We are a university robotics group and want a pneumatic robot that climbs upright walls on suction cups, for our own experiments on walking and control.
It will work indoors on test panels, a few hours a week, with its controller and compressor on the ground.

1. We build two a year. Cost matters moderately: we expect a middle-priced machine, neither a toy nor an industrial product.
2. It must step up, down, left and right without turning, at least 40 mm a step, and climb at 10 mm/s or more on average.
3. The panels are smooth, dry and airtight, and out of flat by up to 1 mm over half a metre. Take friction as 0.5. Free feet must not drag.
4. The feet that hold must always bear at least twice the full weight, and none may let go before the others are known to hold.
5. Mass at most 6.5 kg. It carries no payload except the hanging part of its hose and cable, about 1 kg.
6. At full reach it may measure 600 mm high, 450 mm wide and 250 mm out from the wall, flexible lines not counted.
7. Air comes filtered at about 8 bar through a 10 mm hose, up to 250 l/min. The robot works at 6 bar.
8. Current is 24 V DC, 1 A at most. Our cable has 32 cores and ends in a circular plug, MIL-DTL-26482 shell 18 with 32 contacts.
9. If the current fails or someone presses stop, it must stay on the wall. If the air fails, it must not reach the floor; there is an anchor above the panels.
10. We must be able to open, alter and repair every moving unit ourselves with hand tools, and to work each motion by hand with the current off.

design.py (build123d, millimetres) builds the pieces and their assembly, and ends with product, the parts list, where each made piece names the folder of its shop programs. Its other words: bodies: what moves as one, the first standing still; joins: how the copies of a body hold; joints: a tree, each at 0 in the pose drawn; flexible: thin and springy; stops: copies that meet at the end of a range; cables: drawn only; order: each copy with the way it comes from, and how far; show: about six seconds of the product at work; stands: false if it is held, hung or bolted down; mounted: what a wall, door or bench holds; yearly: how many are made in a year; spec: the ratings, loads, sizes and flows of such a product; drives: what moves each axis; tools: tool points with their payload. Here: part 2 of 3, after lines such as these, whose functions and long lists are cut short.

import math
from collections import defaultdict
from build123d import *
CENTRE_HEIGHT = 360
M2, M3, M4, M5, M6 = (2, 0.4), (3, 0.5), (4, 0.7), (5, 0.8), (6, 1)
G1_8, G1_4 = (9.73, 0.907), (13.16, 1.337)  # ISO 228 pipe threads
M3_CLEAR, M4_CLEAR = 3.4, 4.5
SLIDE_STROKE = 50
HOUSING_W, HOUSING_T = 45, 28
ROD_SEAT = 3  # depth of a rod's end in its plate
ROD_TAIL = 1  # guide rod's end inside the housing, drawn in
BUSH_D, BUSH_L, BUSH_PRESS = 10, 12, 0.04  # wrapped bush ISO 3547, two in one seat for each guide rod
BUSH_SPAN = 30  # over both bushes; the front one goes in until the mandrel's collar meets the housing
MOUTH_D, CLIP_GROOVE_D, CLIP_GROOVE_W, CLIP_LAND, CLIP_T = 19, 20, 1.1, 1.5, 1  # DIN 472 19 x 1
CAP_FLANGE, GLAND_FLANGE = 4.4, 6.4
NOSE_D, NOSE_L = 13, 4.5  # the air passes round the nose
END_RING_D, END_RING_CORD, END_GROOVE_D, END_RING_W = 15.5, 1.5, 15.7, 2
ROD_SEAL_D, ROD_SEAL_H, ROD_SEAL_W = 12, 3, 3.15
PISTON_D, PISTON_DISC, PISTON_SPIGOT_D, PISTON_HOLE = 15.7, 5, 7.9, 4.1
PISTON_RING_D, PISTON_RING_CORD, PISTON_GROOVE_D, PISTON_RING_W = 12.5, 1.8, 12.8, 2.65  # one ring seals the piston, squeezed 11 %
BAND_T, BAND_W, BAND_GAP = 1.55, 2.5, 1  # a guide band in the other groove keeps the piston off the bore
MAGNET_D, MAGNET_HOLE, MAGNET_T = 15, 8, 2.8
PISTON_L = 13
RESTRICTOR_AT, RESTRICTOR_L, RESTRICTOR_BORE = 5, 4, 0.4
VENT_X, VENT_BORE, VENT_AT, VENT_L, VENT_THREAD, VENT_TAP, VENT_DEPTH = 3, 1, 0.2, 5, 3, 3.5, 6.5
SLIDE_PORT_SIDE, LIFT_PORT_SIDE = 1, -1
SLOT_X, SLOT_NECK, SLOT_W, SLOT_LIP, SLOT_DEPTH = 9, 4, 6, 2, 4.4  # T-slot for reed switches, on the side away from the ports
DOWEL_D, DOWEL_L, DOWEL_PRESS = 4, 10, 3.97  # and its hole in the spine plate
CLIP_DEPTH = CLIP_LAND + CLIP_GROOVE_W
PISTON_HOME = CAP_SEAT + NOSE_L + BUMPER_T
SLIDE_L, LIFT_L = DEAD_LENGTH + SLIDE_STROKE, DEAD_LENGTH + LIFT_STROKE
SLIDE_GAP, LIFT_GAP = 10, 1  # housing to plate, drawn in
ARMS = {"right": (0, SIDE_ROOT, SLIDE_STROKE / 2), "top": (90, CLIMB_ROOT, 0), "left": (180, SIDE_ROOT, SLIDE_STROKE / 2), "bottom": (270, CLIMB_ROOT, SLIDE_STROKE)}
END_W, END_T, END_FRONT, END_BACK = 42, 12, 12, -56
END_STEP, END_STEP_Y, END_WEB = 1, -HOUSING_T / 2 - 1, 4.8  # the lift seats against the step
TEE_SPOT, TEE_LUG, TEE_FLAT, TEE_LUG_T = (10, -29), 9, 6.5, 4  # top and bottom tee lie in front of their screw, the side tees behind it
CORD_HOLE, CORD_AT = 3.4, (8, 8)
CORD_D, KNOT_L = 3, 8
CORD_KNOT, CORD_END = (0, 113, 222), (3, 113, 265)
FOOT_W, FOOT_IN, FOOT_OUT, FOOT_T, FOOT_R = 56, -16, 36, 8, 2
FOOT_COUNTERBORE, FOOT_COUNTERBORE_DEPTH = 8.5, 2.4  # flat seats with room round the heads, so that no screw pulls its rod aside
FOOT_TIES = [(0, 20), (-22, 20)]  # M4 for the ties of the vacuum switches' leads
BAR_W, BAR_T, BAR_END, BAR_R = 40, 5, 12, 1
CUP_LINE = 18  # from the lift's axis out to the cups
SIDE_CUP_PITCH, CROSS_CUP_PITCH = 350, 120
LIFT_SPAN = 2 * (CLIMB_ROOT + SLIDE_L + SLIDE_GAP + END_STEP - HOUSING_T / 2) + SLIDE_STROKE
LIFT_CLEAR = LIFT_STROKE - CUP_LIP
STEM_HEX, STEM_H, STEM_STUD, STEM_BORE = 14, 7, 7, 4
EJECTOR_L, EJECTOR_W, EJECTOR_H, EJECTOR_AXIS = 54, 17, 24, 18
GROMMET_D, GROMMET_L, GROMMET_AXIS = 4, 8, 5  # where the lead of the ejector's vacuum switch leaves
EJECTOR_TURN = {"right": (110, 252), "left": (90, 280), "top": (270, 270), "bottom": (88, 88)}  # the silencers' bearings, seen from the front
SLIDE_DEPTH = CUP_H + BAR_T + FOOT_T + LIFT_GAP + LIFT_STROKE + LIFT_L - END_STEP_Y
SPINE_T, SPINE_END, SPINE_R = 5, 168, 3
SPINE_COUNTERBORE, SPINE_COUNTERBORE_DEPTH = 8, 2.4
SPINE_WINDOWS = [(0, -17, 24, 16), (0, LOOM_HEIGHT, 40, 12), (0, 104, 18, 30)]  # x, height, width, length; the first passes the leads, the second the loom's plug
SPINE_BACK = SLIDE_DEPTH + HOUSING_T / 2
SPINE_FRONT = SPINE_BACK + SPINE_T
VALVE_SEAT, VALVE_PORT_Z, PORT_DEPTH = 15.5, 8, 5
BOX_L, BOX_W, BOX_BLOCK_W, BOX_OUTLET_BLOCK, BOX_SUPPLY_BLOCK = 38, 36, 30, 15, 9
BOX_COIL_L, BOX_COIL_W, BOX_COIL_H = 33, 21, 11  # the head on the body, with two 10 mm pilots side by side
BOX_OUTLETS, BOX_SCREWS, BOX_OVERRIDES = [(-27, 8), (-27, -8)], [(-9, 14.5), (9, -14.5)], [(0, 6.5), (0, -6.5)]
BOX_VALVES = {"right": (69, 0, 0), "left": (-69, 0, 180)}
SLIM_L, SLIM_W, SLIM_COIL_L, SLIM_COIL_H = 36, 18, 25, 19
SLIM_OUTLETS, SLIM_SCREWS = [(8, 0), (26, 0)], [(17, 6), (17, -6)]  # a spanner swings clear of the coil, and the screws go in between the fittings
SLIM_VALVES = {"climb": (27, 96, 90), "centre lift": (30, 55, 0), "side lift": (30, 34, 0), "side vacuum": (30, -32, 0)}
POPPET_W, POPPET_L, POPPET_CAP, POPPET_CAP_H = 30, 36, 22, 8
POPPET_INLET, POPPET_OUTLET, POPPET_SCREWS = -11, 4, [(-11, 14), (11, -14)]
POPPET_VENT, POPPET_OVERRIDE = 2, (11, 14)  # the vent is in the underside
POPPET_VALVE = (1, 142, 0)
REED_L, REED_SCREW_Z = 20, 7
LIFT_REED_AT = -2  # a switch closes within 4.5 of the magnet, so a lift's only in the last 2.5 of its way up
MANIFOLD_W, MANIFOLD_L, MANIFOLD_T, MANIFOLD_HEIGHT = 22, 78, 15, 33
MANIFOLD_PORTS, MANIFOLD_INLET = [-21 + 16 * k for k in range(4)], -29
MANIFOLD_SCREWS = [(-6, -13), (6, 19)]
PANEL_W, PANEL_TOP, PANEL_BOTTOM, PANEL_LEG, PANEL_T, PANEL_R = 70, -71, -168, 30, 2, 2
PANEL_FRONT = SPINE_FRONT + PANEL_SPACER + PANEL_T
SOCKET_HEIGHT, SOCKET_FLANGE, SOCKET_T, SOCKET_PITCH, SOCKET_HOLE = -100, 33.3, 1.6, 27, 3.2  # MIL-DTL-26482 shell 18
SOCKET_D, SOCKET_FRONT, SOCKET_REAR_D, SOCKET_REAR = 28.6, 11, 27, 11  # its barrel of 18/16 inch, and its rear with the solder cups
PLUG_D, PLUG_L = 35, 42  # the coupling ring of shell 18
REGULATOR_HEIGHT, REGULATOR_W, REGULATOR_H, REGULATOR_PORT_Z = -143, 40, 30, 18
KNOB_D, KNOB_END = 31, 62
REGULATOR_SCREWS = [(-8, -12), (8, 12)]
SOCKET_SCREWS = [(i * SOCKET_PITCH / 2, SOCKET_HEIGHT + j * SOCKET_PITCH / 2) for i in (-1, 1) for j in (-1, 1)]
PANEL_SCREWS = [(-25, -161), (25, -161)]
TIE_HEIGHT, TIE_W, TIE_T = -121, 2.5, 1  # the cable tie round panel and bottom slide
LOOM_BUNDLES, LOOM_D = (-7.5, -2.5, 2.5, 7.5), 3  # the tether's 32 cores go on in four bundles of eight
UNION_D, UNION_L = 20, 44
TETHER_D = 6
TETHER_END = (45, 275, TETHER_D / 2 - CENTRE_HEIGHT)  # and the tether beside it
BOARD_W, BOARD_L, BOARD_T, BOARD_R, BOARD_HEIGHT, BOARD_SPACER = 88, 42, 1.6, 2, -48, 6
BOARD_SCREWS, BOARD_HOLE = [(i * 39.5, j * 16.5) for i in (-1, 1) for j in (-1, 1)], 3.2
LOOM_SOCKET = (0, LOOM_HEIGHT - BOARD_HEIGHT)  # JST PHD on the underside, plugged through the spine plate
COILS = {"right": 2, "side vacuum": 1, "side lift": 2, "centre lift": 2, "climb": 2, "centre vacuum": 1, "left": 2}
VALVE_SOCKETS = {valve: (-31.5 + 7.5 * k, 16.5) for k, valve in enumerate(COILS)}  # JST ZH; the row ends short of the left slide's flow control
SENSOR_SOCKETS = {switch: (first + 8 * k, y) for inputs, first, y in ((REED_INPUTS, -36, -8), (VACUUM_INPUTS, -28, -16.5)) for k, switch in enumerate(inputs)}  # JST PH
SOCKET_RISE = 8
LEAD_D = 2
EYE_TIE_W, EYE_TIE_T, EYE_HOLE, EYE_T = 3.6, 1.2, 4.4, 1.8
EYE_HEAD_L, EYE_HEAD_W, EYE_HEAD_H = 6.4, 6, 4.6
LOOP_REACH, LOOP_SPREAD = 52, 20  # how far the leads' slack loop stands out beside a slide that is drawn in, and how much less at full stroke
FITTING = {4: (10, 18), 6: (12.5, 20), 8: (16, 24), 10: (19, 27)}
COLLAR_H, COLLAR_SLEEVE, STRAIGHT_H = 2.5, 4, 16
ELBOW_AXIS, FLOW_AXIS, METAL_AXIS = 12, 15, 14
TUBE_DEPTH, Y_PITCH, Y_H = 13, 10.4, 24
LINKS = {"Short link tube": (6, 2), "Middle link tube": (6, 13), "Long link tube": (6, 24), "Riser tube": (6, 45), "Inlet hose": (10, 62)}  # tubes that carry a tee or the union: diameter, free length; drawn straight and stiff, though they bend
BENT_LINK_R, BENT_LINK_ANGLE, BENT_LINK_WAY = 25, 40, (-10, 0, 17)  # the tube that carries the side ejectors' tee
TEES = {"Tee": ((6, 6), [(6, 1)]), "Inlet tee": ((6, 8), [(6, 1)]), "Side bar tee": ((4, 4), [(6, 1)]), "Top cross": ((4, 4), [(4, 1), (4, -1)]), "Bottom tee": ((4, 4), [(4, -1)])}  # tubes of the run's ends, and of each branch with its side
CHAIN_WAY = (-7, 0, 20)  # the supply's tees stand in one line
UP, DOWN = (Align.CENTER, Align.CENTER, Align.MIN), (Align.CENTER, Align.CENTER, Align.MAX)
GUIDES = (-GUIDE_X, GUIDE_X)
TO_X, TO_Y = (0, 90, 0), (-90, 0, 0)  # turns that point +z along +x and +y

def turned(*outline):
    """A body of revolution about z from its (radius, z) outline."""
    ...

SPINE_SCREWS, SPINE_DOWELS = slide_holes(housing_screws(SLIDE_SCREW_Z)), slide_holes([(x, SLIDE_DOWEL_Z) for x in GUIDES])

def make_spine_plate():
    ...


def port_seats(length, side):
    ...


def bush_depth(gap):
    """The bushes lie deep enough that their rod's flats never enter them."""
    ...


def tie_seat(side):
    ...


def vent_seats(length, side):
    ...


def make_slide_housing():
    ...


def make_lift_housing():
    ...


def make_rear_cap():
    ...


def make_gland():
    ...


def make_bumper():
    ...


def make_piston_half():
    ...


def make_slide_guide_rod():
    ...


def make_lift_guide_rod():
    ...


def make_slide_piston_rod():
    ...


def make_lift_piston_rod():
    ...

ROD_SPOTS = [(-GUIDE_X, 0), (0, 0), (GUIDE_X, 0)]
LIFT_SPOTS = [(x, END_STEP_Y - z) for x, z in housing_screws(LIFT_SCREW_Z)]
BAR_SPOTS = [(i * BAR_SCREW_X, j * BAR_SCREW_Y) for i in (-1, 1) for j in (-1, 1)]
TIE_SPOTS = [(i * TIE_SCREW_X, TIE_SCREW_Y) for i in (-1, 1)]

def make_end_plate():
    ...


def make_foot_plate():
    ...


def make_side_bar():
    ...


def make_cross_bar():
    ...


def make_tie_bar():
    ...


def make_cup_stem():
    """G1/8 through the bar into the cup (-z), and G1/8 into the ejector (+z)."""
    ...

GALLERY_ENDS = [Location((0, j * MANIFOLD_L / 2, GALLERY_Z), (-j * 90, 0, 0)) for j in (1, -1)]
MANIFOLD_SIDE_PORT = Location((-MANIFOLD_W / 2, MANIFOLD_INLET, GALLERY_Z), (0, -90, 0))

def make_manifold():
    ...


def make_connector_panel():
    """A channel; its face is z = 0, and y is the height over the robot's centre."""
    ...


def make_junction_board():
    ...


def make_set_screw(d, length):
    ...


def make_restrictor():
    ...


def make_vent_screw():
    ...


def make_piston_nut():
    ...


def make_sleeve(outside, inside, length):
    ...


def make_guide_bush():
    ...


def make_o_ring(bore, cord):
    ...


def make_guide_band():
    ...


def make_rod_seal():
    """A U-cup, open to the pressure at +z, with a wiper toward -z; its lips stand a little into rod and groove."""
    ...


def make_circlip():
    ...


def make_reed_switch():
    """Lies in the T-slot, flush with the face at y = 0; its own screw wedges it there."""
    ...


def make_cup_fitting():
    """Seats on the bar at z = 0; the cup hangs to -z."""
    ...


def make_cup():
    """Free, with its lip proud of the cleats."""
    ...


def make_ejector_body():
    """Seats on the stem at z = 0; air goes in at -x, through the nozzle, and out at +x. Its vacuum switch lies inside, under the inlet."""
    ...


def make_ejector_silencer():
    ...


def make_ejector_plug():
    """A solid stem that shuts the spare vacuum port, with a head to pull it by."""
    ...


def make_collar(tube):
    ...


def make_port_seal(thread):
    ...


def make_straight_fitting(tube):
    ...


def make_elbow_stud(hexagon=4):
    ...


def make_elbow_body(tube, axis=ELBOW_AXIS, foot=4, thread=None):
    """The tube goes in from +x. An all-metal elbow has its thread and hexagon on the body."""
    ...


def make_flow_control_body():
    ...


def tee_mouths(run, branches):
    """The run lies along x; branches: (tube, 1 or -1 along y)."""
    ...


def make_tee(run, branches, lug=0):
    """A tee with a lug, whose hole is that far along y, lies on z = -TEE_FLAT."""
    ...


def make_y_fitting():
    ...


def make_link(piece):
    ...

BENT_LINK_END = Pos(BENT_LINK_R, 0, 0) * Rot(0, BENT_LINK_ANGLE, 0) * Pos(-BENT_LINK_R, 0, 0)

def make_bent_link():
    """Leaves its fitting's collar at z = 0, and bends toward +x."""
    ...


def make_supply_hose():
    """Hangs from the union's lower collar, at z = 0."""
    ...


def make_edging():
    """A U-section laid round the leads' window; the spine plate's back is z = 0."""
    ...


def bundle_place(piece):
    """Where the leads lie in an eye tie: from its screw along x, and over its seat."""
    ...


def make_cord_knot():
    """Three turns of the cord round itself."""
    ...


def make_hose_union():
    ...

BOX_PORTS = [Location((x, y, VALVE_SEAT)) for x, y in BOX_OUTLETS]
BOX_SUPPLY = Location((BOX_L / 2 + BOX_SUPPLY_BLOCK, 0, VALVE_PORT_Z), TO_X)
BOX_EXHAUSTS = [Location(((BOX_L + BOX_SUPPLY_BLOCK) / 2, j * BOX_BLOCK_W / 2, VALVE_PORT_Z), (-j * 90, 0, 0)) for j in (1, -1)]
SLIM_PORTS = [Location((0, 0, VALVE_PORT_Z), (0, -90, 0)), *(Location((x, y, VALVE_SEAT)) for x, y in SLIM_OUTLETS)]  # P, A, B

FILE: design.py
POPPET_PORTS = [Location((-POPPET_W / 2, POPPET_INLET, VALVE_PORT_Z), (0, -90, 0)), Location((POPPET_OUTLET, POPPET_L / 2, VALVE_PORT_Z), TO_Y),
                Location((POPPET_VENT, -POPPET_L / 2, VALVE_PORT_Z), (90, 0, 0))]  # P, A, R


def make_box_valve_body():
    with BuildPart() as body:
        Box(BOX_L, BOX_W, VALVE_SEAT, align=UP)
        chamfer(body.edges().filter_by(Axis.Z), 0.8)
        with Locations(*BOX_SCREWS):
            Hole(M3_CLEAR / 2)
    return body.part


def make_box_valve_block(end, length, ports):
    """The metal block on that end of the body: outlets A and B at -x, supply P and exhausts R and S at +x."""
    with BuildPart() as block:
        with Locations((end * (BOX_L + length) / 2, 0)):
            Box(length, BOX_BLOCK_W, VALVE_SEAT, align=UP)
        with Locations(*ports):
            Hole(M5[0] / 2, PORT_DEPTH)
    return block.part


def make_box_valve_coil():
    with BuildPart() as coil:
        with Locations((0, 0, VALVE_SEAT)):
            Box(BOX_COIL_L, BOX_COIL_W, BOX_COIL_H, align=UP)
        chamfer(coil.edges().group_by(Axis.Z)[-1], 0.8)
        with Locations(*[(x, y, VALVE_SEAT + BOX_COIL_H) for x, y in BOX_OVERRIDES]):
            Cylinder(1.5, 1, align=UP)  # manual overrides
    return coil.part


def make_slim_valve_body(outlets):
    """Supply in the end at x = 0, outlets on top, exhausts in the side."""
    with BuildPart() as body:
        Box(SLIM_L, SLIM_W, VALVE_SEAT, align=(Align.MIN, Align.CENTER, Align.MIN))
        with Locations(*SLIM_PORTS[:outlets + 1]):
            Hole(M5[0] / 2, PORT_DEPTH)
        with Locations(*[Location((x, SLIM_W / 2, 5), TO_Y) for x, _ in SLIM_OUTLETS[:outlets]]):
            Hole(1.5, 2)
        with Locations(*SLIM_SCREWS):
            Hole(M3_CLEAR / 2)
    return body.part


def make_slim_valve_coil(pilots):
    with BuildPart() as coil:
        with Locations((SLIM_L, 0)):
            Box(SLIM_COIL_L, SLIM_W, SLIM_COIL_H, align=(Align.MIN, Align.CENTER, Align.MIN))
        chamfer(coil.edges().filter_by(Axis.X), 1)
        with Locations((SLIM_L + 8, 0, SLIM_COIL_H)), GridLocations(0, SLIM_W / 2, 1, pilots):
            Cylinder(2, 1, align=UP)  # manual overrides
    return coil.part


def make_poppet_valve_body():
    with BuildPart() as body:
        Box(POPPET_W, POPPET_L, VALVE_SEAT, align=UP)
        chamfer(body.edges().filter_by(Axis.Z), 1)
        with Locations(*POPPET_PORTS):
            Hole(M5[0] / 2, PORT_DEPTH)
        with Locations((*POPPET_OVERRIDE, VALVE_SEAT)):
            Cylinder(1.5, 1, align=UP)  # manual override
        with Locations(*POPPET_SCREWS):
            Hole(M3_CLEAR / 2)
    return body.part


def make_poppet_valve_cap():
    with BuildPart() as cap:
        with BuildSketch(Plane.XY.offset(VALVE_SEAT)):
            RegularPolygon(POPPET_CAP / 2, 6, major_radius=False, rotation=90)
        extrude(amount=POPPET_CAP_H)
        chamfer(cap.edges().group_by(Axis.Z)[-1], 1.5)
    return cap.part


def knob_lock():
    """The head on which the knob is snapped and, pushed down, locked."""
    with BuildPart() as lock:
        with Locations((0, 0, REGULATOR_H)):
            Cylinder(8, 6, align=UP)
        with BuildSketch(Plane.XY.offset(REGULATOR_H + 6)):
            RegularPolygon(10, 6, major_radius=False)
        extrude(amount=14)
    return lock.part


def make_regulator_body():
    lock = knob_lock()
    with BuildPart() as body:
        Box(REGULATOR_W, REGULATOR_W, REGULATOR_H, align=UP)
        chamfer(body.edges().filter_by(Axis.Z), 4)
        chamfer(body.edges().group_by(Axis.Z)[-1], 1.5)
        with Locations(*[Location((i * REGULATOR_W / 2, 0, REGULATOR_PORT_Z), (0, i * 90, 0)) for i in (-1, 1)]):
            CounterBoreHole(3, G1_4[0] / 2, 9)
        with Locations(*REGULATOR_SCREWS):
            Cylinder(M4[0] / 2, 9, align=UP, mode=Mode.SUBTRACT)
        add(lock)
    return body.part


def make_regulator_knob():
    r = KNOB_D / 2
    bonnet = turned((0, REGULATOR_H), (r + 3, REGULATOR_H), (r + 3, REGULATOR_H + 5), (r + 1, REGULATOR_H + 7), (r + 1, REGULATOR_H + 14), (r - 1, REGULATOR_H + 14), (r - 1, REGULATOR_H + 15),
                    (r + 1, REGULATOR_H + 15), (r + 0.5, KNOB_END - 1), (r - 0.5, KNOB_END), (r - 1.5, KNOB_END), (r - 1.5, KNOB_END - 1), (0, KNOB_END - 1))
    lock, cap = knob_lock(), make_regulator_cap()
    with BuildPart() as knob:
        add(bonnet)
        add([lock, cap], mode=Mode.SUBTRACT)
        with Locations((0, 0, KNOB_END)), PolarLocations(r + 1.7, 12):
            Cylinder(1.7, 13, align=DOWN, mode=Mode.SUBTRACT)
    return knob.part


def make_regulator_cap():
    r = KNOB_D / 2 - 1.5
    return turned((0, KNOB_END), (r, KNOB_END), (r, KNOB_END - 1), (r - 2, KNOB_END - 1), (r - 2, KNOB_END - 2), (r - 1.4, KNOB_END - 2), (r - 1.4, KNOB_END - 3), (0, KNOB_END - 3))


def make_tether_socket():
    with BuildPart() as socket:
        with BuildSketch():
            RectangleRounded(SOCKET_FLANGE, SOCKET_FLANGE, 3)
        extrude(amount=SOCKET_T)
        Cylinder(SOCKET_D / 2, SOCKET_T + SOCKET_FRONT, align=UP)
        Cylinder(SOCKET_REAR_D / 2, SOCKET_REAR, align=DOWN)
        with GridLocations(SOCKET_PITCH, SOCKET_PITCH, 2, 2):
            Hole(SOCKET_HOLE / 2)
    return socket.part


def make_tether_plug():
    """Coupling ring, shell and cable clamp, from the socket's flange at z = 0."""
    r, back, mate = PLUG_D / 2, SOCKET_REAR_D / 2, SOCKET_T + SOCKET_FRONT
    shell = turned((SOCKET_D / 2, 5), (r - 0.7, 5), (r, 5.7), (r, 9), (r - 1.5, 10), (r - 1.5, 17), (back + 0.5, 19), (back, 19), (back, 25), (back - 1, 26), (back, 27), (back, 32),
                   (back - 2, 34), (back - 2, PLUG_L - 5), (8, PLUG_L - 5), (8, PLUG_L), (TETHER_D / 2, PLUG_L), (TETHER_D / 2, 20), (0, 20), (0, mate), (SOCKET_D / 2, mate))
    with BuildPart() as plug:
        add(shell)
        with BuildSketch(Plane.XY.offset(PLUG_L - 5)):
            Rectangle(25, 6, rotation=-35)
            Circle(7, mode=Mode.SUBTRACT)
        extrude(amount=4.5)
        with Locations((0, 0, PLUG_L - 2.5)), PolarLocations(10.5, 2, -35):
            Cylinder(2, 10, rotation=TO_Y)  # the clamp's screws
    return plug.part


# ---- Where the pieces sit ----

CLEAR, BLUE, RED, YELLOW = "#d2d2ce plastic", "#1484dc plastic", "#c8203c plastic", "#dcd47c plastic"
GREY, PALE, ORANGE, BLACK = "#50565a plastic", "#b4b6b8 plastic", "#ff5a14 plastic", "#222324 plastic"
layout, bodies = defaultdict(list), defaultdict(list)
joins, order, mouths, depths, named, anchors = [], [], {}, {}, {}, {}
FRONT = Vector(0, -1, 0)
FLIP = Rot(180, 0, 0)


def spot(x, depth, height):
    return Vector(x, -depth, CENTRE_HEIGHT + height)


def way(x, depth, height):
    return Vector(x, -depth, height).normalized()


def facing(x, height, turn=0, depth=SPINE_FRONT):
    """A frame parallel to the wall, its z toward the viewer."""
    return Location(spot(x, depth, height), (90, 0, turn))


def axis_of(at):
    return Plane(at).z_dir


def put(piece, body, at):
    layout[piece].append(at)
    bodies[body].append(copy := f"{piece}-{len(layout[piece])}")
    return copy


def step(copies, toward=None, travel=30):
    copies = [copies] if isinstance(copies, str) else list(copies)
    return {"put": copies} if toward is None else {"put": copies, "from": [round(v, 4) for v in toward], "travel": travel}


def group(name, steps, toward, travel=30):
    return [{"group": name, "steps": steps}, step("@" + name, toward, travel)]


def screws(piece, body, frame, spots, z=0):
    return step([put(piece, body, frame * Pos(x, y, z)) for x, y in spots], axis_of(frame))


def rod_screws(piece, body, frame, z, cylinder):
    """The three screws that hold a plate on its rods, with thread lock."""
    fitted = screws(piece, body, frame, ROD_SPOTS, z)
    joins.extend([screw, shaft, "glue"] for screw, shaft in zip(fitted["put"], named[cylinder, "rods"]))  # thread lock that a key undoes
    return fitted


def collar(piece, body, at, port):
    mouths[port], depths[port] = (body, at.position, axis_of(at)), TUBE_DEPTH - 1
    named[port] = f"{piece}-{len(layout[piece])}"
    return put(piece + " collar", body, at)


def straight(piece, body, at, port):
    return step([put(piece, body, at), put(piece + " seal", body, at), collar(piece, body, at * Pos(0, 0, STRAIGHT_H), port)], axis_of(at), 15)


def y_fitting(at, port):
    return step([put("Y fitting", "chassis", at), put("Y fitting seal", "chassis", at), *(collar("Y fitting", "chassis", at * Pos(0, j * Y_PITCH / 2, Y_H), f"{port}{k + 1}") for k, j in enumerate((1, -1)))], axis_of(at), 15)


def elbow(piece, tube, body, seat, toward, port, axis=ELBOW_AXIS, stud=True):
    """An elbow in the port at seat, swivelled to point as near as it can to toward."""
    normal = axis_of(seat)
    at = Plane(seat.position, toward - normal * toward.dot(normal), normal).location
    copies = [put(piece + part, body, seat) for part in ((" stud", " seal") if stud else (" seal",))]
    return step(copies + [put(piece, body, at), collar(piece, body, at * Location((FITTING[tube][1], 0, axis), TO_X), port)], normal, 12)


def tee(piece, body, at, name):
    """Its mouths are a and b in the run, c and d in the branches."""
    copies, small = [put(piece, body, at)], TEES[piece][0][0]
    for (tube, end), letter in zip(tee_mouths(*TEES[piece]), "abcd"):
        copies.append(collar(piece if tube == small else piece + (" large" if letter == "b" else " branch"), body, at * end, f"{name} tee {letter}"))
    return copies


def link(piece, port):
    """A tube pushed into that fitting; gives it, the place of the next collar's face, and its way."""
    _, start, along = mouths[port]
    if piece in LINKS:
        at = Plane(start - along * TUBE_DEPTH, z_dir=along).location
        end = at * Pos(0, 0, TUBE_DEPTH + LINKS[piece][1])
    else:
        at = Plane(start, way(*BENT_LINK_WAY), along).location
        end = at * BENT_LINK_END
    copy = put(piece, "chassis", at)
    joins.append([copy, named[port], "press"])  # the fitting's collet grips the tube, and its collar lets it go
    order.append(step(copy, along, 20))
    return copy, end.position, axis_of(end)


def linked_tee(piece, name, tube, port, run=None, branch=None):
    """A tee on a link tube: by its branch if the way of the run is given, else by the end b of its run."""
    copy, face, along = link(tube, port)
    x, y = (way(*run) - along * way(*run).dot(along), -along) if run else (along, way(*branch))
    copies = tee(piece, "chassis", Plane(face + along * FITTING[6][1], x, x.cross(y)).location, name)
    joins.append([copy, copies[0], "press"])  # gripped by the tee's collet
    order.append(step(copies, along, 20))


def eye_tie(piece, body, seat, turn, name):
    """A tie and its screw on a tapped hole, turned so that the leads lie that way from the screw."""
    at = seat * Rot(0, 0, turn)
    anchors[name] = (body, (at * Pos(bundle_place(piece))).position)
    return [step(put(piece, body, at), axis_of(at), 12), step(put("Tie screw", body, at * Pos(0, 0, EYE_T)), axis_of(at), 12)]


def restrictor(body, seat, cylinder):
    jet = put("Restrictor", body, seat * Pos(0, 0, -RESTRICTOR_AT))
    joins.append([jet, named[cylinder][0], "glue"])  # screwed in with thread sealant
    return step(jet, axis_of(seat), 15)


def lay_cylinder(kind, name, frame, length, gap, out, fixed, moving, sensed=True):
    """One guided cylinder, out mm from its inner end; gives its steps of assembly. Only a piston that switches sense has a magnet."""
    along, home = axis_of(frame), frame * Pos(0, 0, PISTON_HOME + out)
    barrel = put(f"{kind} housing", fixed, frame)
    steps = [step(barrel)]
    for depth in (bush_depth(gap), bush_depth(gap) - BUSH_SPAN + BUSH_L):
        bushes = [put("Guide bush", fixed, frame * Pos(x, 0, length - depth)) for x in GUIDES]
        joins.extend([bush, barrel, "press"] for bush in bushes)
        steps.append(step(bushes, along, depth + 2))
    ends = {}
    for piece, at, flange in (("Rear cap", frame, CAP_FLANGE), ("Gland", frame * Pos(0, 0, length) * FLIP, GLAND_FLANGE)):
        inward, seat = axis_of(at), at * Pos(0, 0, CLIP_DEPTH)
        end, bumper = put(piece, fixed, seat), put("Bumper", fixed, seat * Pos(0, 0, flange + NOSE_L))
        joins.append([bumper, end, "glue"])
        parts = [step(end), step(put("End O-ring", fixed, seat * Pos(0, 0, flange / 2)), inward, 12)]
        if piece == "Gland":
            parts.append(step(put("Rod seal", fixed, seat * Pos(0, 0, (flange - ROD_SEAL_W) / 2)), -inward, 8))
        parts.append(step(bumper, inward, 5))
        ends[piece] = group(f"{name} {piece.lower()}", parts, -inward, 100 if piece == "Gland" else 20) + [step(put("Circlip", fixed, at * Pos(0, 0, CLIP_LAND)), -inward, 80 if piece == "Gland" else 8)]
        named[name, piece] = bumper
    shaft = put(f"{kind} piston rod", moving, home * Pos(0, 0, PISTON_L))
    piston = [step(shaft)]
    for piece, at in (("Gland", home * Pos(0, 0, PISTON_L) * FLIP), ("Rear cap", home)):
        half = put("Piston half", moving, at)
        joins.append([half, shaft, "glue"])  # anaerobic, so that no air passes along the stud
        ring = put("Piston O-ring", moving, at * Pos(0, 0, PISTON_DISC / 2)) if piece == "Gland" else put("Guide band", moving, at * Pos(0, 0, (PISTON_DISC - BAND_W) / 2))
        piston += [step(half, -along, 20), step(ring, -along, 20)]
        if piece == "Gland" and sensed:
            magnet = put("Piston magnet", moving, home * Pos(0, 0, (PISTON_L + MAGNET_T) / 2 + 0.1) * FLIP)
            joins.append([magnet, half, "glue"])
            piston.append(step(magnet, -along, 20))
        named[name, piece] = [half, named[name, piece]]
    nut = put("Piston nut", moving, home * FLIP)
    joins.append([nut, shaft, "glue"])  # thread lock that a spanner undoes
    piston.append(step(nut, -along, 10))
    guides = [put(f"{kind} guide rod", moving, frame * Pos(x, 0, ROD_TAIL + out)) for x in GUIDES]
    named[name], named[name, "rods"] = [barrel, shaft], [guides[0], shaft, guides[1]]
    vents = [frame * seat for seat in vent_seats(length, SLIDE_PORT_SIDE if kind == "Slide" else LIFT_PORT_SIDE)]
    shut = [step(put("Vent screw", fixed, at * Pos(0, 0, -VENT_AT)), axis_of(at), 8) for at in vents]
    return steps + ends["Rear cap"] + group(f"{name} piston", piston, along, length) + ends["Gland"] + shut + [step(guides, along, length)]


def lay_foot(arm, k, body, at):
    """Stem, cup and ejector at one hole of a bar; at lies on the bar's front face."""
    frame = facing(at.X, at.Z - CENTRE_HEIGHT, depth=-at.Y)
    pump = frame * Pos(0, 0, STEM_H) * Rot(0, 0, EJECTOR_TURN[arm][k])
    along = Plane(pump).x_dir
    mouths[f"{arm} ejector {k + 1}"] = (body, (pump * Pos(-EJECTOR_L / 2, 0, EJECTOR_AXIS)).position, -along)
    mouths[f"{arm} vacuum {k + 1}"] = (body, (pump * Pos(-EJECTOR_L / 2 - GROMMET_L, 0, GROMMET_AXIS)).position, -along)
    depths[f"{arm} ejector {k + 1}"] = TUBE_DEPTH - 1
    stem = put("Cup stem", body, frame)
    cup = [put(piece, body, frame * Pos(0, 0, -BAR_T)) for piece in ("Suction cup fitting", "Suction cup")]
    ejector = [put(piece, body, pump) for piece in ("Ejector", "Ejector silencer", "Ejector port plug")]
    joins.extend([stem, unit[0], "glue"] for unit in (cup, ejector))  # screwed on with thread sealant
    joins.append([ejector[2], ejector[0], "press"])  # gripped by the port's collet
    return [step(stem, FRONT), step(cup, -FRONT), step(ejector, FRONT)]


FLOW_WAYS = {"right": ((2, 0, 0), (0, 1, 0)), "top": ((0, 5, -3), (0, 2, -3)), "left": ((-1, 0, 0), (1, 2, 0)), "bottom": ((0, -1, 1), (0, 0, 1))}  # rear port, front port


def lay_reed(name, body, frame, side, out, turn=0):
    """A switch in a housing's slot, over the piston's magnet at that stroke; its lead leaves toward the rear, unless it is turned."""
    at = frame * Location((-side * SLOT_X, -HOUSING_T / 2, PISTON_HOME + PISTON_L / 2 + out), (0, turn, 0))
    mouths[name] = (body, (at * Pos(0, SLOT_LIP, -REED_L / 2)).position, -axis_of(at))
    screw = at * Location((0, SLOT_DEPTH - 4, REED_SCREW_Z), (90, 0, 0))
    return [step(put("Reed switch", body, at), -axis_of(frame), SLIDE_L), step(put("Switch set screw", body, screw), axis_of(screw), 8)]


def lay_arm(arm):
    """A slide with its end plate, lift and foot plate; gives the foot plate's frame."""
    angle, root, out = ARMS[arm]
    outward = way(math.cos(math.radians(angle)), 0, math.sin(math.radians(angle)))
    frame = Plane(spot(0, SLIDE_DEPTH, 0) + outward * root, FRONT.cross(outward), outward).location
    carriage, feet = (f"{arm} carriage", f"{arm} feet") if arm in ("right", "left") else ("climb frame", "centre feet")
    plate = frame * Pos(0, 0, SLIDE_L + SLIDE_GAP + out)
    lift = plate * Pos(0, END_STEP_Y, END_STEP - HOUSING_T / 2) * Rot(90, 0, 0)
    foot = lift * Pos(0, 0, LIFT_L + LIFT_GAP + LIFT_CLEAR)
    sensed = arm != "top"  # the bottom slide's switches serve the climb
    steps = lay_cylinder("Slide", f"{arm} slide", frame, SLIDE_L, SLIDE_GAP, out, "chassis", carriage, sensed)
    for seat, toward, port in zip(port_seats(SLIDE_L, SLIDE_PORT_SIDE), FLOW_WAYS[arm], ("out", "in")):
        steps += [restrictor("chassis", frame * seat, f"{arm} slide"), elbow("Flow control", 6, "chassis", frame * seat, way(*toward), f"{arm} slide {port}", FLOW_AXIS)]
    steps += eye_tie("Bundle tie", "chassis", frame * tie_seat(SLIDE_PORT_SIDE), -90, (arm, "slide"))
    if sensed:
        for port, stroke in (("out", SLIDE_STROKE), ("in", 0)):
            steps += lay_reed(f"{arm} reed {port}", "chassis", frame, SLIDE_PORT_SIDE, stroke)
    steps += [step(put("End plate", carriage, plate), outward), rod_screws("Frame screw", carriage, plate, ROD_SEAT + END_WEB, f"{arm} slide")]
    lifter = lay_cylinder("Lift", f"{arm} lift", lift, LIFT_L, LIFT_GAP, LIFT_CLEAR, carriage, feet) + lay_reed(f"{arm} lift reed", carriage, lift, LIFT_PORT_SIDE, LIFT_REED_AT, 180)
    for seat, port in zip(port_seats(LIFT_L, LIFT_PORT_SIDE), ("down", "up")):
        port = f"{arm} lift {port}"
        lifter.append(restrictor(carriage, lift * seat, f"{arm} lift"))
        lifter.append(straight("Small fitting", carriage, lift * seat, port) if arm in ("right", "left") else elbow("Small elbow", 4, carriage, lift * seat, -outward, port))
    lifter += eye_tie("Bundle tie", carriage, lift * tie_seat(LIFT_PORT_SIDE), -90, (arm, "lift"))
    sole = [step(put("Foot plate", feet, foot))]
    for piece, at, turn, name in zip(("Single lead tie", "Pair tie"), FOOT_TIES, (-90, 180), ("single", "pair")):
        sole += eye_tie(piece, feet, foot * Pos(*at) * FLIP, turn, (arm, name))
    lifter += group(f"{arm} foot plate", sole, -FRONT) + [rod_screws("Rod screw", feet, foot, FOOT_T - FOOT_COUNTERBORE_DEPTH, f"{arm} lift")]
    anchors[arm] = (outward, Plane(frame).x_dir, spot(0, 0, 0) + outward * (lift.position - spot(0, 0, 0)).dot(outward))
    steps += group(f"{arm} lift", lifter, -FRONT, 60) + [screws("Frame screw", carriage, plate, LIFT_SPOTS, END_STEP + END_WEB)]
    piece, lug = {"top": ("Top cross", -TEE_LUG), "bottom": ("Bottom tee", -TEE_LUG)}.get(arm, ("Side bar tee", TEE_LUG))
    steps += [step(tee(piece, carriage, plate * Pos(0, TEE_SPOT[1] - lug, END_T + TEE_FLAT), arm), outward), screws("Short screw", carriage, plate, [TEE_SPOT], END_T + TEE_LUG_T)]
    mouths[f"{arm} cord hole"] = (carriage, (plate * Pos(*CORD_AT)).position, outward)
    order.extend(group(f"{arm} arm", steps, -FRONT, 100))
    return foot


def lay_bar(arm, foot):
    feet, piece, pitch = (f"{arm} feet", "Side bar", SIDE_CUP_PITCH) if arm in ("right", "left") else ("centre feet", "Cross bar", CROSS_CUP_PITCH)
    frame = foot * Pos(0, CUP_LINE, FOOT_T)
    steps = [step(put(piece, feet, frame))]
    holes = sorted(((frame * Pos(i * pitch / 2, 0)).position for i in (-1, 1)), key=lambda at: -at.X - at.Z)
    for k, at in enumerate(holes):
        steps += lay_foot(arm, k, feet, at)
    order.extend(group(f"{arm} bar", steps, -FRONT, 70) + [screws("Bar screw", feet, frame, BAR_SPOTS, BAR_T)])


def lay_valve(name, pieces, frame, fittings, spots, lead):
    """A valve gets its fittings on the bench, where a spanner swings free, and is then screwed down."""
    order.extend(group(f"{name} valve", [step([put(piece, "chassis", frame) for piece in pieces]), *fittings], FRONT) + [screws("Valve screw", "chassis", frame, spots, VALVE_SEAT)])
    mouths[f"{name} lead"] = ("chassis", (frame * lead).position, axis_of(frame * lead))


def lay_valves():
    frame = facing(0, MANIFOLD_HEIGHT)
    plugs = [step(put("Gallery plug", "chassis", frame * end), axis_of(frame * end), 10) for end in GALLERY_ENDS]
    parts = [step(put("Manifold", "chassis", frame)), *plugs, elbow("Elbow", 6, "chassis", frame * MANIFOLD_SIDE_PORT, FRONT, "manifold in")]
    joins.extend([plug["put"][0], "Manifold-1", "glue"] for plug in plugs)  # screwed in with thread sealant
    parts += [straight("Nickel fitting", "chassis", frame * Pos(0, y, MANIFOLD_T), f"manifold {k + 1}") for k, y in enumerate(MANIFOLD_PORTS)]
    order.extend(group("manifold", parts, FRONT) + [screws("Valve screw", "chassis", frame, MANIFOLD_SCREWS, MANIFOLD_T)])
    for name, place in SLIM_VALVES.items():
        frame, vacuum = facing(*place), "vacuum" in name
        piece, (supply, *outlets) = "Side vacuum valve" if vacuum else "Slim valve", [frame * port for port in SLIM_PORTS]
        if vacuum:
            fittings = [straight("Fitting", "chassis", outlets[0], f"{name} A")]
        elif name == "climb":
            fittings = [elbow("Elbow", 6, "chassis", outlets[0], way(-5, 0, -2), "climb A"), straight("Fitting", "chassis", outlets[1], "climb B")]
        else:
            fittings = [y_fitting(at, f"{name} {port}") for at, port in zip(outlets[::-1], "BA")]
        fittings.append(elbow("Elbow", 6, "chassis", supply, way(0, 1, 1) if vacuum else FRONT, f"{name} P"))
        lay_valve(name, (piece, piece + " coil"), frame, fittings, SLIM_SCREWS, Location((SLIM_L + SLIM_COIL_L - 5, 0, SLIM_COIL_H)))
    for name, place in BOX_VALVES.items():
        frame = facing(*place)
        fittings = [elbow("Elbow", 6, "chassis", frame * BOX_SUPPLY, way(0, 0, -1), f"{name} P"), *(straight("Fitting", "chassis", frame * at, f"{name} {port}") for at, port in zip(BOX_PORTS, "AB"))]
        lay_valve(name, ("Slide valve", "Slide valve port block", "Slide valve supply block", "Slide valve coil"), frame, fittings, BOX_SCREWS,
                  Location((0, -BOX_COIL_W / 2, VALVE_SEAT + BOX_COIL_H / 2), (90, 0, 0)))
    frame = facing(*POPPET_VALVE)
    fittings = [straight("Fitting", "chassis", frame * POPPET_PORTS[0], "centre vacuum P"), elbow("Small elbow", 4, "chassis", frame * POPPET_PORTS[1], way(1, 0, 0), "centre vacuum A")]
    lay_valve("centre vacuum", ("Centre vacuum valve", "Centre vacuum valve cap"), frame, fittings, POPPET_SCREWS, Location((-POPPET_W / 2, 10, 11), (0, -90, 0)))


def lay_panel():
    frame, socket, regulator = (facing(0, height, depth=PANEL_FRONT) for height in (0, SOCKET_HEIGHT, REGULATOR_HEIGHT))
    parts = [step(put("Connector panel", "chassis", frame)), step([put(piece, "chassis", regulator) for piece in ("Regulator", "Regulator knob", "Regulator knob cap")], FRONT),
             step([put("Bar screw", "chassis", regulator * Pos(x, y, -PANEL_T) * FLIP) for x, y in REGULATOR_SCREWS], -FRONT)]
    order.append(step([put("Panel spacer", "chassis", facing(*at)) for at in SOCKET_SCREWS + PANEL_SCREWS], FRONT))
    order.extend(group("panel", parts, FRONT) + [screws("Panel screw", "chassis", frame, PANEL_SCREWS), step(put("Tether socket", "chassis", socket), FRONT), screws("Panel screw", "chassis", frame, SOCKET_SCREWS, SOCKET_T)])
    for piece, tube, side, toward, port in (("Inlet elbow", 10, -1, way(0, 0, -1), "regulator in"), ("Outlet elbow", 8, 1, way(0, 3, 1), "regulator out")):
        order.append(elbow(piece, tube, "chassis", regulator * Location((side * REGULATOR_W / 2, 0, REGULATOR_PORT_Z), (0, side * 90, 0)), toward, port, METAL_AXIS, stud=False))
    order.append(step(put("Tether plug", "chassis", socket), FRONT))
    mouths["plug"], depths["plug"] = ("chassis", (socket * Pos(0, 0, PLUG_L)).position, FRONT), TUBE_DEPTH
    for k, x in enumerate(LOOM_BUNDLES):
        mouths[f"socket {k + 1}"] = ("chassis", (socket * Pos(x, 0, -SOCKET_REAR)).position, -FRONT)
    tie = put("Cable tie", "chassis", facing(0, TIE_HEIGHT, depth=PANEL_FRONT) * Rot(90, 0, 0))
    joins.append([tie, "Connector panel-1", "tie"])
    order.append({"put": [tie], "in_place": "tied"})


def lay_board():
    frame = facing(0, BOARD_HEIGHT, depth=SPINE_BACK - BOARD_SPACER) * Rot(0, 180, 0)
    order.extend([step([put("Board spacer", "chassis", frame * Pos(x, y, -BOARD_SPACER)) for x, y in BOARD_SCREWS], -FRONT), step(put("Junction board", "chassis", frame), -FRONT),
                  screws("Short screw", "chassis", frame, BOARD_SCREWS, BOARD_T)])
    for name, (x, y) in (VALVE_SOCKETS | SENSOR_SOCKETS).items():
        mouths[f"{name} socket"], depths[f"{name} socket"] = ("chassis", (frame * Pos(x, y, BOARD_T + SOCKET_RISE)).position, -FRONT), SOCKET_RISE
    for k, x in enumerate(LOOM_BUNDLES):
        mouths[f"loom {k + 1}"], depths[f"loom {k + 1}"] = ("chassis", (frame * Pos(-x, LOOM_SOCKET[1], -SOCKET_RISE)).position, FRONT), SOCKET_RISE


def lay_robot():
    frame = facing(0, 0, depth=SPINE_BACK)
    spine = put("Spine plate", "chassis", frame)
    dowels = [put("Dowel", "chassis", frame * Pos(x, y, SPINE_T - DOWEL_L)) for x, y in SPINE_DOWELS]
    joins.extend([dowel, spine, "press"] for dowel in dowels)
    order.extend([step(spine), step(dowels, FRONT, 15)])
    order.append({"put": [put("Edging", "chassis", frame * Pos(*SPINE_WINDOWS[0][:2]))], "in_place": "wound"})  # a strip, pushed on all round the window
    lay_board()
    feet = {arm: lay_arm(arm) for arm in ARMS}
    order.append(screws("Bar screw", "chassis", frame, SPINE_SCREWS, SPINE_T - SPINE_COUNTERBORE_DEPTH))
    lay_valves()
    lay_panel()
    for arm, foot in feet.items():
        lay_bar(arm, foot)
    order.append(step(put("Tie bar", "centre feet", feet["top"] * Pos(0, -LIFT_SPAN / 2, FOOT_T) * Rot(0, 0, 90)), -FRONT))
    order.extend(screws("Bar screw", "centre feet", feet[arm], TIE_SPOTS, FOOT_T + BAR_T) for arm in ("top", "bottom"))
    lay_tees()

def lay_tees():
    """The fittings that the tubes themselves carry, and the knots of the safety cord."""
    linked_tee("Tee", "climb down", "Short link tube", "climb A", branch=(2, 8, -5))
    linked_tee("Tee", "climb up", "Long link tube", "top slide out", run=(-2, 1, 4))
    linked_tee("Tee", "supply", "Short link tube", "manifold in", run=CHAIN_WAY)
    linked_tee("Tee", "top supply", "Riser tube", "supply tee a", branch=(3, 1, 1))
    linked_tee("Inlet tee", "inlet", "Middle link tube", "supply tee b", run=(20, -2, 7))
    linked_tee("Tee", "side vacuum", "Bent link tube", "side vacuum A", run=(6, 0, -1))
    hose, face, along = link("Inlet hose", "regulator in")
    at = Location(face + along * UNION_L / 2)
    union = [put("Hose union", "chassis", at), collar("Hose union", "chassis", at * Pos(0, 0, UNION_L / 2), "union out"), collar("Hose union", "chassis", at * FLIP * Pos(0, 0, UNION_L / 2), "union in")]
    supply = put("Supply hose", "chassis", at * Pos(0, 0, -UNION_L / 2))
    joins.extend([[hose, union[0], "press"], [supply, union[0], "press"]])  # gripped by the union's collets
    order.extend([step(union, along, 20), step(supply, along, 20)])
    order.append({"put": [put("Cord knot", "climb frame", Location(at)) for at in (mouths["top cord hole"][1] - (0, 0, KNOT_L / 2), spot(*CORD_KNOT))], "in_place": "tied"})
    mouths["ground"] = ("chassis", spot(*TETHER_END), -FRONT)  # tether and hose run on along the floor to controller and compressor


lay_robot()


def run(d, finish, start, end, near=(), far=()):
    """A tube or lead between two mouths, through places that go with the first body (near) and with the second (far)."""
    (first, here, out), (second, there, back) = mouths[start], mouths[end]
    leaves = [[first, list(here - out * deep), list(out)] for deep in sorted({depths.get(start, 0), 0}, reverse=True)]
    arrives = [[second, list(there - back * deep), list(-back)] for deep in sorted({depths.get(end, 0), 0})]
    return {"d": d, "finish": finish, "through": [*leaves, *([first, list(spot(*at))] for at in near), *([second, list(spot(*at))] for at in far), *arrives]}


def cord(*places):
    return {"d": CORD_D, "finish": YELLOW, "through": [["climb frame", list(at), [0, 0, 1]] for at in places]}


def lead(d, finish, name, near=(), far=()):
    """The lead of a valve or switch, to its keyed socket on the board."""
    return run(d, finish, f"{name} lead" if name in COILS else name, f"{name} socket", near, far)


# The way of an arm's moving leads: (across the arm, outward from the lift's axis, distance from the wall), and the heading there
FROM_EJECTOR = {  # to the first tie, on the arm's plus and minus side
    "Side bar": ([((100, 30, 34), (-1, 0, 0))], [((-90, 30, 34), (1, 0, 0)), ((-44, 32, 37), (1, 0, 0))]),
    "Cross bar": ([((50, 64, 36), (-1, 0, 0)), ((38, 46, 37), (-1, -2, 0)), ((18, 31, 37), (-4, -1, 0))], [((-50, 64, 36), (1, 0, 0)), ((-37, 46, 37), (1, -3, 0))])}
BETWEEN_TIES = ((-21, 32, 37), (-1, 0, 0))
LIFT_BOW = [((-39, 4, 48), (-3, -5, 6)), ((-40, -11, 64), (3, -5, 3))]  # on the feet, and on the carriage, where it passes between the lift's fittings
REED_TURN = [((1, -18, 53), (-4, -1, -1)), ((-13, -20, 51), (-1, 0, 0)), ((-22, -20, 60), (0, 0, 1))]
LOOP_CORNER = 14  # from a tie to the loop's nearer corner, along the arm
IN_BUNDLE = {"plus": (1, 0.6), "minus": (-1, 0.6), "reed": (0, -1.1)}  # to the right of the bundle's axis, and toward the viewer


def moving_lead(arm, switch, to_board):
    """From its switch through the ties on foot plate, lift and slide. It has slack between them for both strokes, and nothing moves at the plug."""
    (outward, across, origin), (feet, _), (carriage, lift), (chassis, slide) = anchors[arm], anchors[arm, "pair"], anchors[arm, "lift"], anchors[arm, "slide"]
    body, start, leaving = mouths[f"{arm} {switch}"]
    role = "reed" if "reed" in switch else "plus" if (start - origin).dot(across) > 0 else "minus"
    through = [[body, list(start), list(leaving)]]

    def along(sideways, out, depth):
        return across * sideways + outward * out + FRONT * depth

    def go(body, at, heading, offset=(0, 0)):
        heading = heading.normalized()
        right = heading.cross(FRONT).normalized() if any(offset) else Vector()
        through.append([body, list(at + right * offset[0] + right.cross(heading) * offset[1]), list(heading)])

    def follow(body, places, offset=(0, 0)):
        for at, heading in places:
            go(body, origin + along(*at), along(*heading), offset)

    def tie(name, heading, offset=(0, 0)):
        body, centre = anchors[arm, name]
        for side in (-1, 1):
            go(body, centre + heading * side * EYE_HEAD_W / 2, heading, offset)

    offset = IN_BUNDLE[role]
    if role == "reed":
        follow(carriage, REED_TURN)
    else:
        follow(feet, FROM_EJECTOR["Side bar" if arm in ("right", "left") else "Cross bar"][role == "minus"])
        if role == "plus":
            tie("single", -across)
            follow(feet, [BETWEEN_TIES])
        tie("pair", -outward, (offset[0], 0))
        follow(feet, LIFT_BOW[:1], offset)
        follow(carriage, LIFT_BOW[1:], offset)
    tie("lift", across, offset)
    reach = LOOP_REACH - LOOP_SPREAD * (ARMS[arm][2] / SLIDE_STROKE) ** 2
    for body, centre, side in ((carriage, lift, 1), (chassis, slide, -1)):
        corner = centre + across * (reach - (centre - origin).dot(across)) + (slide - lift).normalized() * side * LOOP_CORNER
        go(body, corner, across * side - outward * 2, offset)
    tie("slide", -across, offset)
    arrival = run(LEAD_D, PALE, f"{arm} {switch}", f"{arm} {switch} socket", far=to_board)
    return {**arrival, "through": through + arrival["through"][1:]}


# Air: filtered, at about 8 bar, from the compressor's receiver on the ground; the regulator gives 6 bar to port P of the seven valves; at most 122 l/min with all eight ejectors on.
#   The two 3/2 valves feed their ejectors at rest; with the coil on they shut P and vent only the ejectors' line. The bent tubes are polyurethane.
#   The five 5/3 valves feed outlet A with one coil on and outlet B with the other, and vent the other outlet at R or S; with both off they shut all ports.
#   After the air is turned on, and after a stop, the controller first feeds each slide for 2 s toward the stop at which its switch shows it, before a group lets go;
#   a slide between its stops is fed outward, the climb so that the body rises. Every working stroke then starts against a full chamber.
# Rail: 24 V DC, 0.5 A, from the controller on the ground through tether, plug, socket and loom to J1; fuse 1 A and suppressor on the board.
#   The tether's 32 cores of 0.08 mm2 are two for the rail, twelve for coils and eighteen for inputs.
# Coils, 1.5 W each and seven at most on at once, switched to 0 V by the controller's outputs, each with its diode on the board:
#   J2 right slide, J3 side vacuum, J4 side lifts, J5 centre lifts, J6 climb, J7 centre vacuum, J8 left slide.
# Switches, each from 24 V on pin 1 to its own input of 5 mA on pin 2: J9, J10 right slide; J13, J14 climb; J17, J18 left slide;
#   J11, J12 side lifts up; J15, J16 centre lifts up; J19 to J22 side cups hold; J23 to J26 centre cups hold. Each lead carries its socket's number on a sleeve.
#   A group lets go only when all four cups of the other hold, and a slide moves only when both lifts of the free group are up.
# The stop button on the controller cuts the 24 V, as a blown fuse or a pulled plug does: all five 5/3 valves shut, so that slides and lifts lose their supply
#   and stand where they are on the trapped air, while the ejectors run on and the cups keep their hold. The valves' manual overrides then move an axis clear.
# If the air fails, the safety cord, which a self-locking reel at the anchor keeps taut, catches the robot.
cables = [
    # Air from the regulator to the valves
    run(8, CLEAR, "regulator out", "inlet tee b", [(26, 207, -123), (4, 211, -108), (-36, 199, -101), (-47, 184, -76)]),
    run(6, BLUE, "top supply tee a", "centre vacuum P", [(-64, 163, 127), (-55, 142, 136)]),
    run(6, CLEAR, "inlet tee a", "right P", [(55, 163, -46), (95, 142, -46)]),
    run(6, CLEAR, "top supply tee c", "side lift P", [(12, 187, 68)]),
    run(6, CLEAR, "manifold 2", "climb P", [(17, 182, 39), (26, 179, 69)]),
    run(6, CLEAR, "manifold 1", "centre lift P", [(3, 176, 23), (10, 175, 46)]),
    run(6, CLEAR, "manifold 3", "side vacuum P", [(-1, 180, 30), (7, 180, 3)]),
    run(6, CLEAR, "manifold 4", "left P", [(-22, 188, -2), (-69, 154, -52)]),
    # Valves to the ejectors
    run(6, CLEAR, "side vacuum tee a", "right tee c", [(86, 206, -15), (164, 217, 3)], [(169, 122, 2)]),
    run(6, CLEAR, "side vacuum tee b", "left tee c", [(-74, 226, 14)], [(-157, 125, 12)]),
    run(4, BLUE, "centre vacuum A", "top tee c", [(42, 135, 201), (3, 143, 218)]),
    run(4, BLUE, "top tee b", "top ejector 1", [], [(48, 74, 224), (60, 59, 224)]),
    run(4, BLUE, "top tee a", "top ejector 2", [], [(-51, 88, 212), (-59, 65, 224)]),
    run(4, BLUE, "top tee d", "bottom tee c", [(22, 45, 196), (48, 63, 175), (65, 73, 140), (56, 73, 104), (20, 68, 55), (29, 57, -60), (32, 56, -140), (27, 60, -189), (29, 48, -230), (13, 48, -244)]),
    run(4, BLUE, "bottom tee a", "bottom ejector 1", [], [(55, 86, -253), (80, 83, -296), (61, 51, -305)]),
    run(4, BLUE, "bottom tee b", "bottom ejector 2", [], [(-69, 95, -256), (-88, 72, -305)]),
    run(4, CLEAR, "right tee a", "right ejector 1", [(167, 61, 60), (163, 54, 100)]),
    run(4, CLEAR, "right tee b", "right ejector 2"),
    run(4, CLEAR, "left tee b", "left ejector 1"),
    run(4, CLEAR, "left tee a", "left ejector 2", [], [(-152, 53, -85)]),
    # Valves to the slides
    run(6, CLEAR, "climb B", "climb up tee a", [(9, 181, 114), (-28, 175, 114), (-50, 164, 98)]),
    run(6, CLEAR, "climb up tee b", "bottom slide in", [(1, 149, -15), (26, 145, -41), (39, 128, -72)]),
    run(6, CLEAR, "climb down tee a", "top slide in", [(-54, 141, 81), (-59, 124, 99)]),
    run(6, CLEAR, "climb down tee c", "bottom slide out", [(22, 191, 22), (65, 156, -40), (74, 125, -48), (66, 91, -32), (48, 72, -44)]),
    run(6, CLEAR, "right A", "right slide in", [(85, 186, 44)]),
    run(6, CLEAR, "right B", "right slide out", [(72, 191, 19), (104, 139, 47)]),
    run(6, CLEAR, "left A", "left slide in", [(-54, 180, -23), (-76, 168, -41)]),
    run(6, CLEAR, "left B", "left slide out", [(-76, 185, -6), (-96, 142, -23)]),
    # Valves to the lifts
    run(4, CLEAR, "side lift A2", "right lift down", [(61, 188, -26)], [(83, 130, -66)]),
    run(4, CLEAR, "side lift B2", "right lift up", [(72, 181, -10), (95, 121, -77)]),
    run(4, CLEAR, "side lift A1", "left lift down", [(-23, 182, 121), (-96, 112, 102)]),
    run(4, CLEAR, "side lift B1", "left lift up", [(-58, 146, 124)]),
    run(4, CLEAR, "centre lift A1", "top lift down", [(82, 181, 103)]),
    run(4, CLEAR, "centre lift B1", "top lift up", [(47, 174, 123)], [(35, 80, 102)]),
    run(4, CLEAR, "centre lift A2", "bottom lift down", [(21, 181, 35), (-36, 140, -55)]),
    run(4, CLEAR, "centre lift B2", "bottom lift up", [(17, 185, 31), (-47, 124, -53)]),
    # Tether, and its cores from the socket's solder cups to J1
    run(TETHER_D, BLACK, "plug", "ground", [(35, 227, -118), (58, 232, -199)]),
    *(run(LOOM_D, RED, f"socket {k + 1}", f"loom {k + 1}", [(x, 127, -93), (x, 128, -78), (x, 135, -57)]) for k, x in enumerate(LOOM_BUNDLES)),
    # Leads of the valves: three cores for two coils, two for one
    lead(2.5, RED, "right", [(55, 148, -23), (23, 137, -17), (4, 118, -17), (10, 92, -23)]),
    lead(2, RED, "side vacuum", [(68, 156, -55), (56, 100, -48)]),
    lead(2.5, RED, "side lift", [(51, 167, 31), (9, 139, -12), (0, 101, -12), (8, 89, -23)]),
    lead(2.5, RED, "centre lift", [(90, 157, 35), (97, 132, 26), (76, 87, 22), (23, 89, -31)]),
    lead(2.5, RED, "climb", [(39, 153, 100), (21, 92, 44), (3, 83, -20)]),
    lead(2, RED, "centre vacuum", [(-30, 115, 113), (-9, 89, 9)]),
    lead(2.5, RED, "left", [(-58, 150, 26), (-38, 152, 22), (-26, 139, -10), (5, 118, -20), (6, 87, -17)]),
    # Two-core leads of the slides' reed switches
    lead(2, BLACK, "right reed out", [(52, 88, -15)]),
    lead(2, BLACK, "right reed in", [(4, 79, -23)]),
    lead(2, BLACK, "bottom reed out", [(-15, 84, -107)]),
    lead(2, BLACK, "bottom reed in", [(-8, 92, -65)]),
    lead(2, BLACK, "left reed in", [(-2, 74, -3)]),
    lead(2, BLACK, "left reed out", [(-46, 77, 4)]),
    # Two-core leads that move: each lift's reed switch and the ejectors' vacuum switches, with their ways from the slide's tie to the board
    moving_lead("right", "lift reed", [(31, 78, -16), (22, 86, -49)]),
    moving_lead("right", "vacuum 1", [(32, 82, -19), (31, 84, -58)]),
    moving_lead("right", "vacuum 2", [(33, 77, -21), (22, 82, -58)]),
    moving_lead("top", "lift reed", [(5, 76, 80), (-9, 78, 1), (-12, 87, -48)]),
    moving_lead("top", "vacuum 1", [(11, 80, 77), (0, 77, 0), (-4, 82, -56)]),
    moving_lead("top", "vacuum 2", [(6, 78, 76), (-8, 75, 1), (-22, 78, -57)]),
    moving_lead("left", "lift reed", [(-32, 76, 5), (-11, 72, -4), (10, 84, -48)]),
    moving_lead("left", "vacuum 1", [(-31, 78, 12), (-8, 68, -5), (12, 78, -56)]),
    moving_lead("left", "vacuum 2", [(-28, 75, 8), (-12, 65, -8), (4, 76, -56)]),
    moving_lead("bottom", "lift reed", [(-8, 79, -88), (-20, 84, -62)]),
    moving_lead("bottom", "vacuum 1", [(-6, 84, -85), (-12, 87, -70)]),
    moving_lead("bottom", "vacuum 2", [(-13, 83, -89), (-28, 86, -72)]),
    # Safety cord; it runs on to an anchor overhead
    cord(mouths["top cord hole"][1] - (0, 0, KNOT_L / 2), mouths["top cord hole"][1] + (0, 0, END_T), spot(*CORD_KNOT)),
    cord(spot(*CORD_KNOT), spot(*CORD_END)),
]

if __name__ == "__main__":
    def each(piece, shape):
        return [at * shape for at in layout[piece]]

    collar_4, collar_6, collar_8, collar_10 = (make_collar(tube) for tube in FITTING)
    small_seal, large_seal = make_port_seal(M5), make_port_seal(G1_4)
    assembly = Compound(children=[
        *each("Spine plate", make_spine_plate()),  # Spine plate
        *each("Slide housing", make_slide_housing()),  # Slide housing
        *each("Lift housing", make_lift_housing()),  # Lift housing
        *each("Rear cap", make_rear_cap()),  # Rear cap
        *each("Gland", make_gland()),  # Gland
        *each("Bumper", make_bumper()),  # Bumper
        *each("Piston half", make_piston_half()),  # Piston half
        *each("Slide piston rod", make_slide_piston_rod()),  # Slide piston rod
        *each("Lift piston rod", make_lift_piston_rod()),  # Lift piston rod
        *each("Slide guide rod", make_slide_guide_rod()),  # Slide guide rod
        *each("Lift guide rod", make_lift_guide_rod()),  # Lift guide rod
        *each("End plate", make_end_plate()),  # End plate
        *each("Foot plate", make_foot_plate()),  # Foot plate
        *each("Side bar", make_side_bar()),  # Side bar
        *each("Cross bar", make_cross_bar()),  # Cross bar
        *each("Tie bar", make_tie_bar()),  # Tie bar
        *each("Cup stem", make_cup_stem()),  # Cup stem
        *each("Manifold", make_manifold()),  # Manifold
        *each("Connector panel", make_connector_panel()),  # Connector panel
        *each("Junction board", make_junction_board()),  # Junction board
        *each("Guide bush", make_guide_bush()),  # Guide bush
        *each("Circlip", make_circlip()),  # Circlip
        *each("End O-ring", make_o_ring(END_RING_D, END_RING_CORD)),  # End O-ring
        *each("Piston O-ring", make_o_ring(PISTON_RING_D, PISTON_RING_CORD)),  # Piston O-ring
        *each("Guide band", make_guide_band()),  # Guide band
        *each("Rod seal", make_rod_seal()),  # Rod seal
        *each("Piston magnet", make_sleeve(MAGNET_D, MAGNET_HOLE, MAGNET_T)),  # Piston magnet
        *each("Piston nut", make_piston_nut()),  # Piston nut
        *each("Reed switch", make_reed_switch()),  # Reed switch
        *each("Suction cup fitting", make_cup_fitting()),  # Suction cup fitting
        *each("Suction cup", make_cup()),  # Suction cup
        *each("Ejector", make_ejector_body()),  # Ejector
        *each("Ejector silencer", make_ejector_silencer()),  # Ejector silencer
        *each("Ejector port plug", make_ejector_plug()),  # Ejector port plug
        *each("Slide valve", make_box_valve_body()),  # Slide valve
        *each("Slide valve port block", make_box_valve_block(-1, BOX_OUTLET_BLOCK, BOX_PORTS)),  # Slide valve port block
        *each("Slide valve supply block", make_box_valve_block(1, BOX_SUPPLY_BLOCK, [BOX_SUPPLY, *BOX_EXHAUSTS])),  # Slide valve supply block
        *each("Slide valve coil", make_box_valve_coil()),  # Slide valve coil
        *each("Slim valve", make_slim_valve_body(2)),  # Slim valve
        *each("Slim valve coil", make_slim_valve_coil(2)),  # Slim valve coil
        *each("Side vacuum valve", make_slim_valve_body(1)),  # Side vacuum valve
        *each("Side vacuum valve coil", make_slim_valve_coil(1)),  # Side vacuum valve coil
        *each("Centre vacuum valve", make_poppet_valve_body()),  # Centre vacuum valve
        *each("Centre vacuum valve cap", make_poppet_valve_cap()),  # Centre vacuum valve cap
        *each("Regulator", make_regulator_body()),  # Regulator
        *each("Regulator knob", make_regulator_knob()),  # Regulator knob
        *each("Regulator knob cap", make_regulator_cap()),  # Regulator knob cap
        *each("Tether socket", make_tether_socket()),  # Tether socket
        *each("Tether plug", make_tether_plug()),  # Tether plug
        *each("Flow control stud", make_elbow_stud(8)),  # Flow control stud
        *each("Flow control", make_flow_control_body()),  # Flow control
        *each("Flow control seal", small_seal),  # Flow control seal
        *each("Flow control collar", collar_6),  # Flow control collar
        *each("Elbow stud", make_elbow_stud()),  # Elbow stud
        *each("Elbow", make_elbow_body(6)),  # Elbow
        *each("Elbow seal", small_seal),  # Elbow seal
        *each("Elbow collar", collar_6),  # Elbow collar
        *each("Small elbow stud", make_elbow_stud()),  # Small elbow stud
        *each("Small elbow", make_elbow_body(4)),  # Small elbow
        *each("Small elbow seal", small_seal),  # Small elbow seal
        *each("Small elbow collar", collar_4),  # Small elbow collar
        *each("Inlet elbow", make_elbow_body(10, METAL_AXIS, thread=G1_4)),  # Inlet elbow
        *each("Inlet elbow seal", large_seal),  # Inlet elbow seal
        *each("Inlet elbow collar", collar_10),  # Inlet elbow collar
        *each("Outlet elbow", make_elbow_body(8, METAL_AXIS, thread=G1_4)),  # Outlet elbow
        *each("Outlet elbow seal", large_seal),  # Outlet elbow seal
        *each("Outlet elbow collar", collar_8),  # Outlet elbow collar
        *each("Fitting", make_straight_fitting(6)),  # Fitting
        *each("Fitting seal", small_seal),  # Fitting seal
        *each("Fitting collar", collar_6),  # Fitting collar
        *each("Small fitting", make_straight_fitting(4)),  # Small fitting
        *each("Small fitting seal", small_seal),  # Small fitting seal
        *each("Small fitting collar", collar_4),  # Small fitting collar
        *each("Nickel fitting", make_straight_fitting(6)),  # Nickel fitting
        *each("Nickel fitting seal", small_seal),  # Nickel fitting seal
        *each("Nickel fitting collar", collar_6),  # Nickel fitting collar
        *each("Y fitting", make_y_fitting()),  # Y fitting
        *each("Y fitting seal", small_seal),  # Y fitting seal
        *each("Y fitting collar", collar_4),  # Y fitting collar
        *each("Tee", make_tee(*TEES["Tee"])),  # Tee
        *each("Tee collar", collar_6),  # Tee collar
        *each("Inlet tee", make_tee(*TEES["Inlet tee"])),  # Inlet tee
        *each("Inlet tee collar", collar_6),  # Inlet tee collar
        *each("Inlet tee large collar", collar_8),  # Inlet tee large collar
        *each("Side bar tee", make_tee(*TEES["Side bar tee"], TEE_LUG)),  # Side bar tee
        *each("Side bar tee collar", collar_4),  # Side bar tee collar
        *each("Side bar tee branch collar", collar_6),  # Side bar tee branch collar
        *each("Top cross", make_tee(*TEES["Top cross"], -TEE_LUG)),  # Top cross
        *each("Top cross collar", collar_4),  # Top cross collar
        *each("Bottom tee", make_tee(*TEES["Bottom tee"], -TEE_LUG)),  # Bottom tee
        *each("Bottom tee collar", collar_4),  # Bottom tee collar
        *each("Short link tube", make_link("Short link tube")),  # Short link tube
        *each("Middle link tube", make_link("Middle link tube")),  # Middle link tube
        *each("Long link tube", make_link("Long link tube")),  # Long link tube
        *each("Bent link tube", make_bent_link()),  # Bent link tube
        *each("Riser tube", make_link("Riser tube")),  # Riser tube
        *each("Inlet hose", make_link("Inlet hose")),  # Inlet hose
        *each("Supply hose", make_supply_hose()),  # Supply hose
        *each("Cord knot", make_cord_knot()),  # Cord knot
        *each("Hose union", make_hose_union()),  # Hose union
        *each("Hose union collar", collar_10),  # Hose union collar
        *each("Gallery plug", make_set_screw(6, 5)),  # Gallery plug
        *each("Switch set screw", make_set_screw(2, 4)),  # Switch set screw
        *each("Restrictor", make_restrictor()),  # Restrictor
        *each("Vent screw", make_vent_screw()),  # Vent screw
        *each("Edging", make_edging()),  # Edging
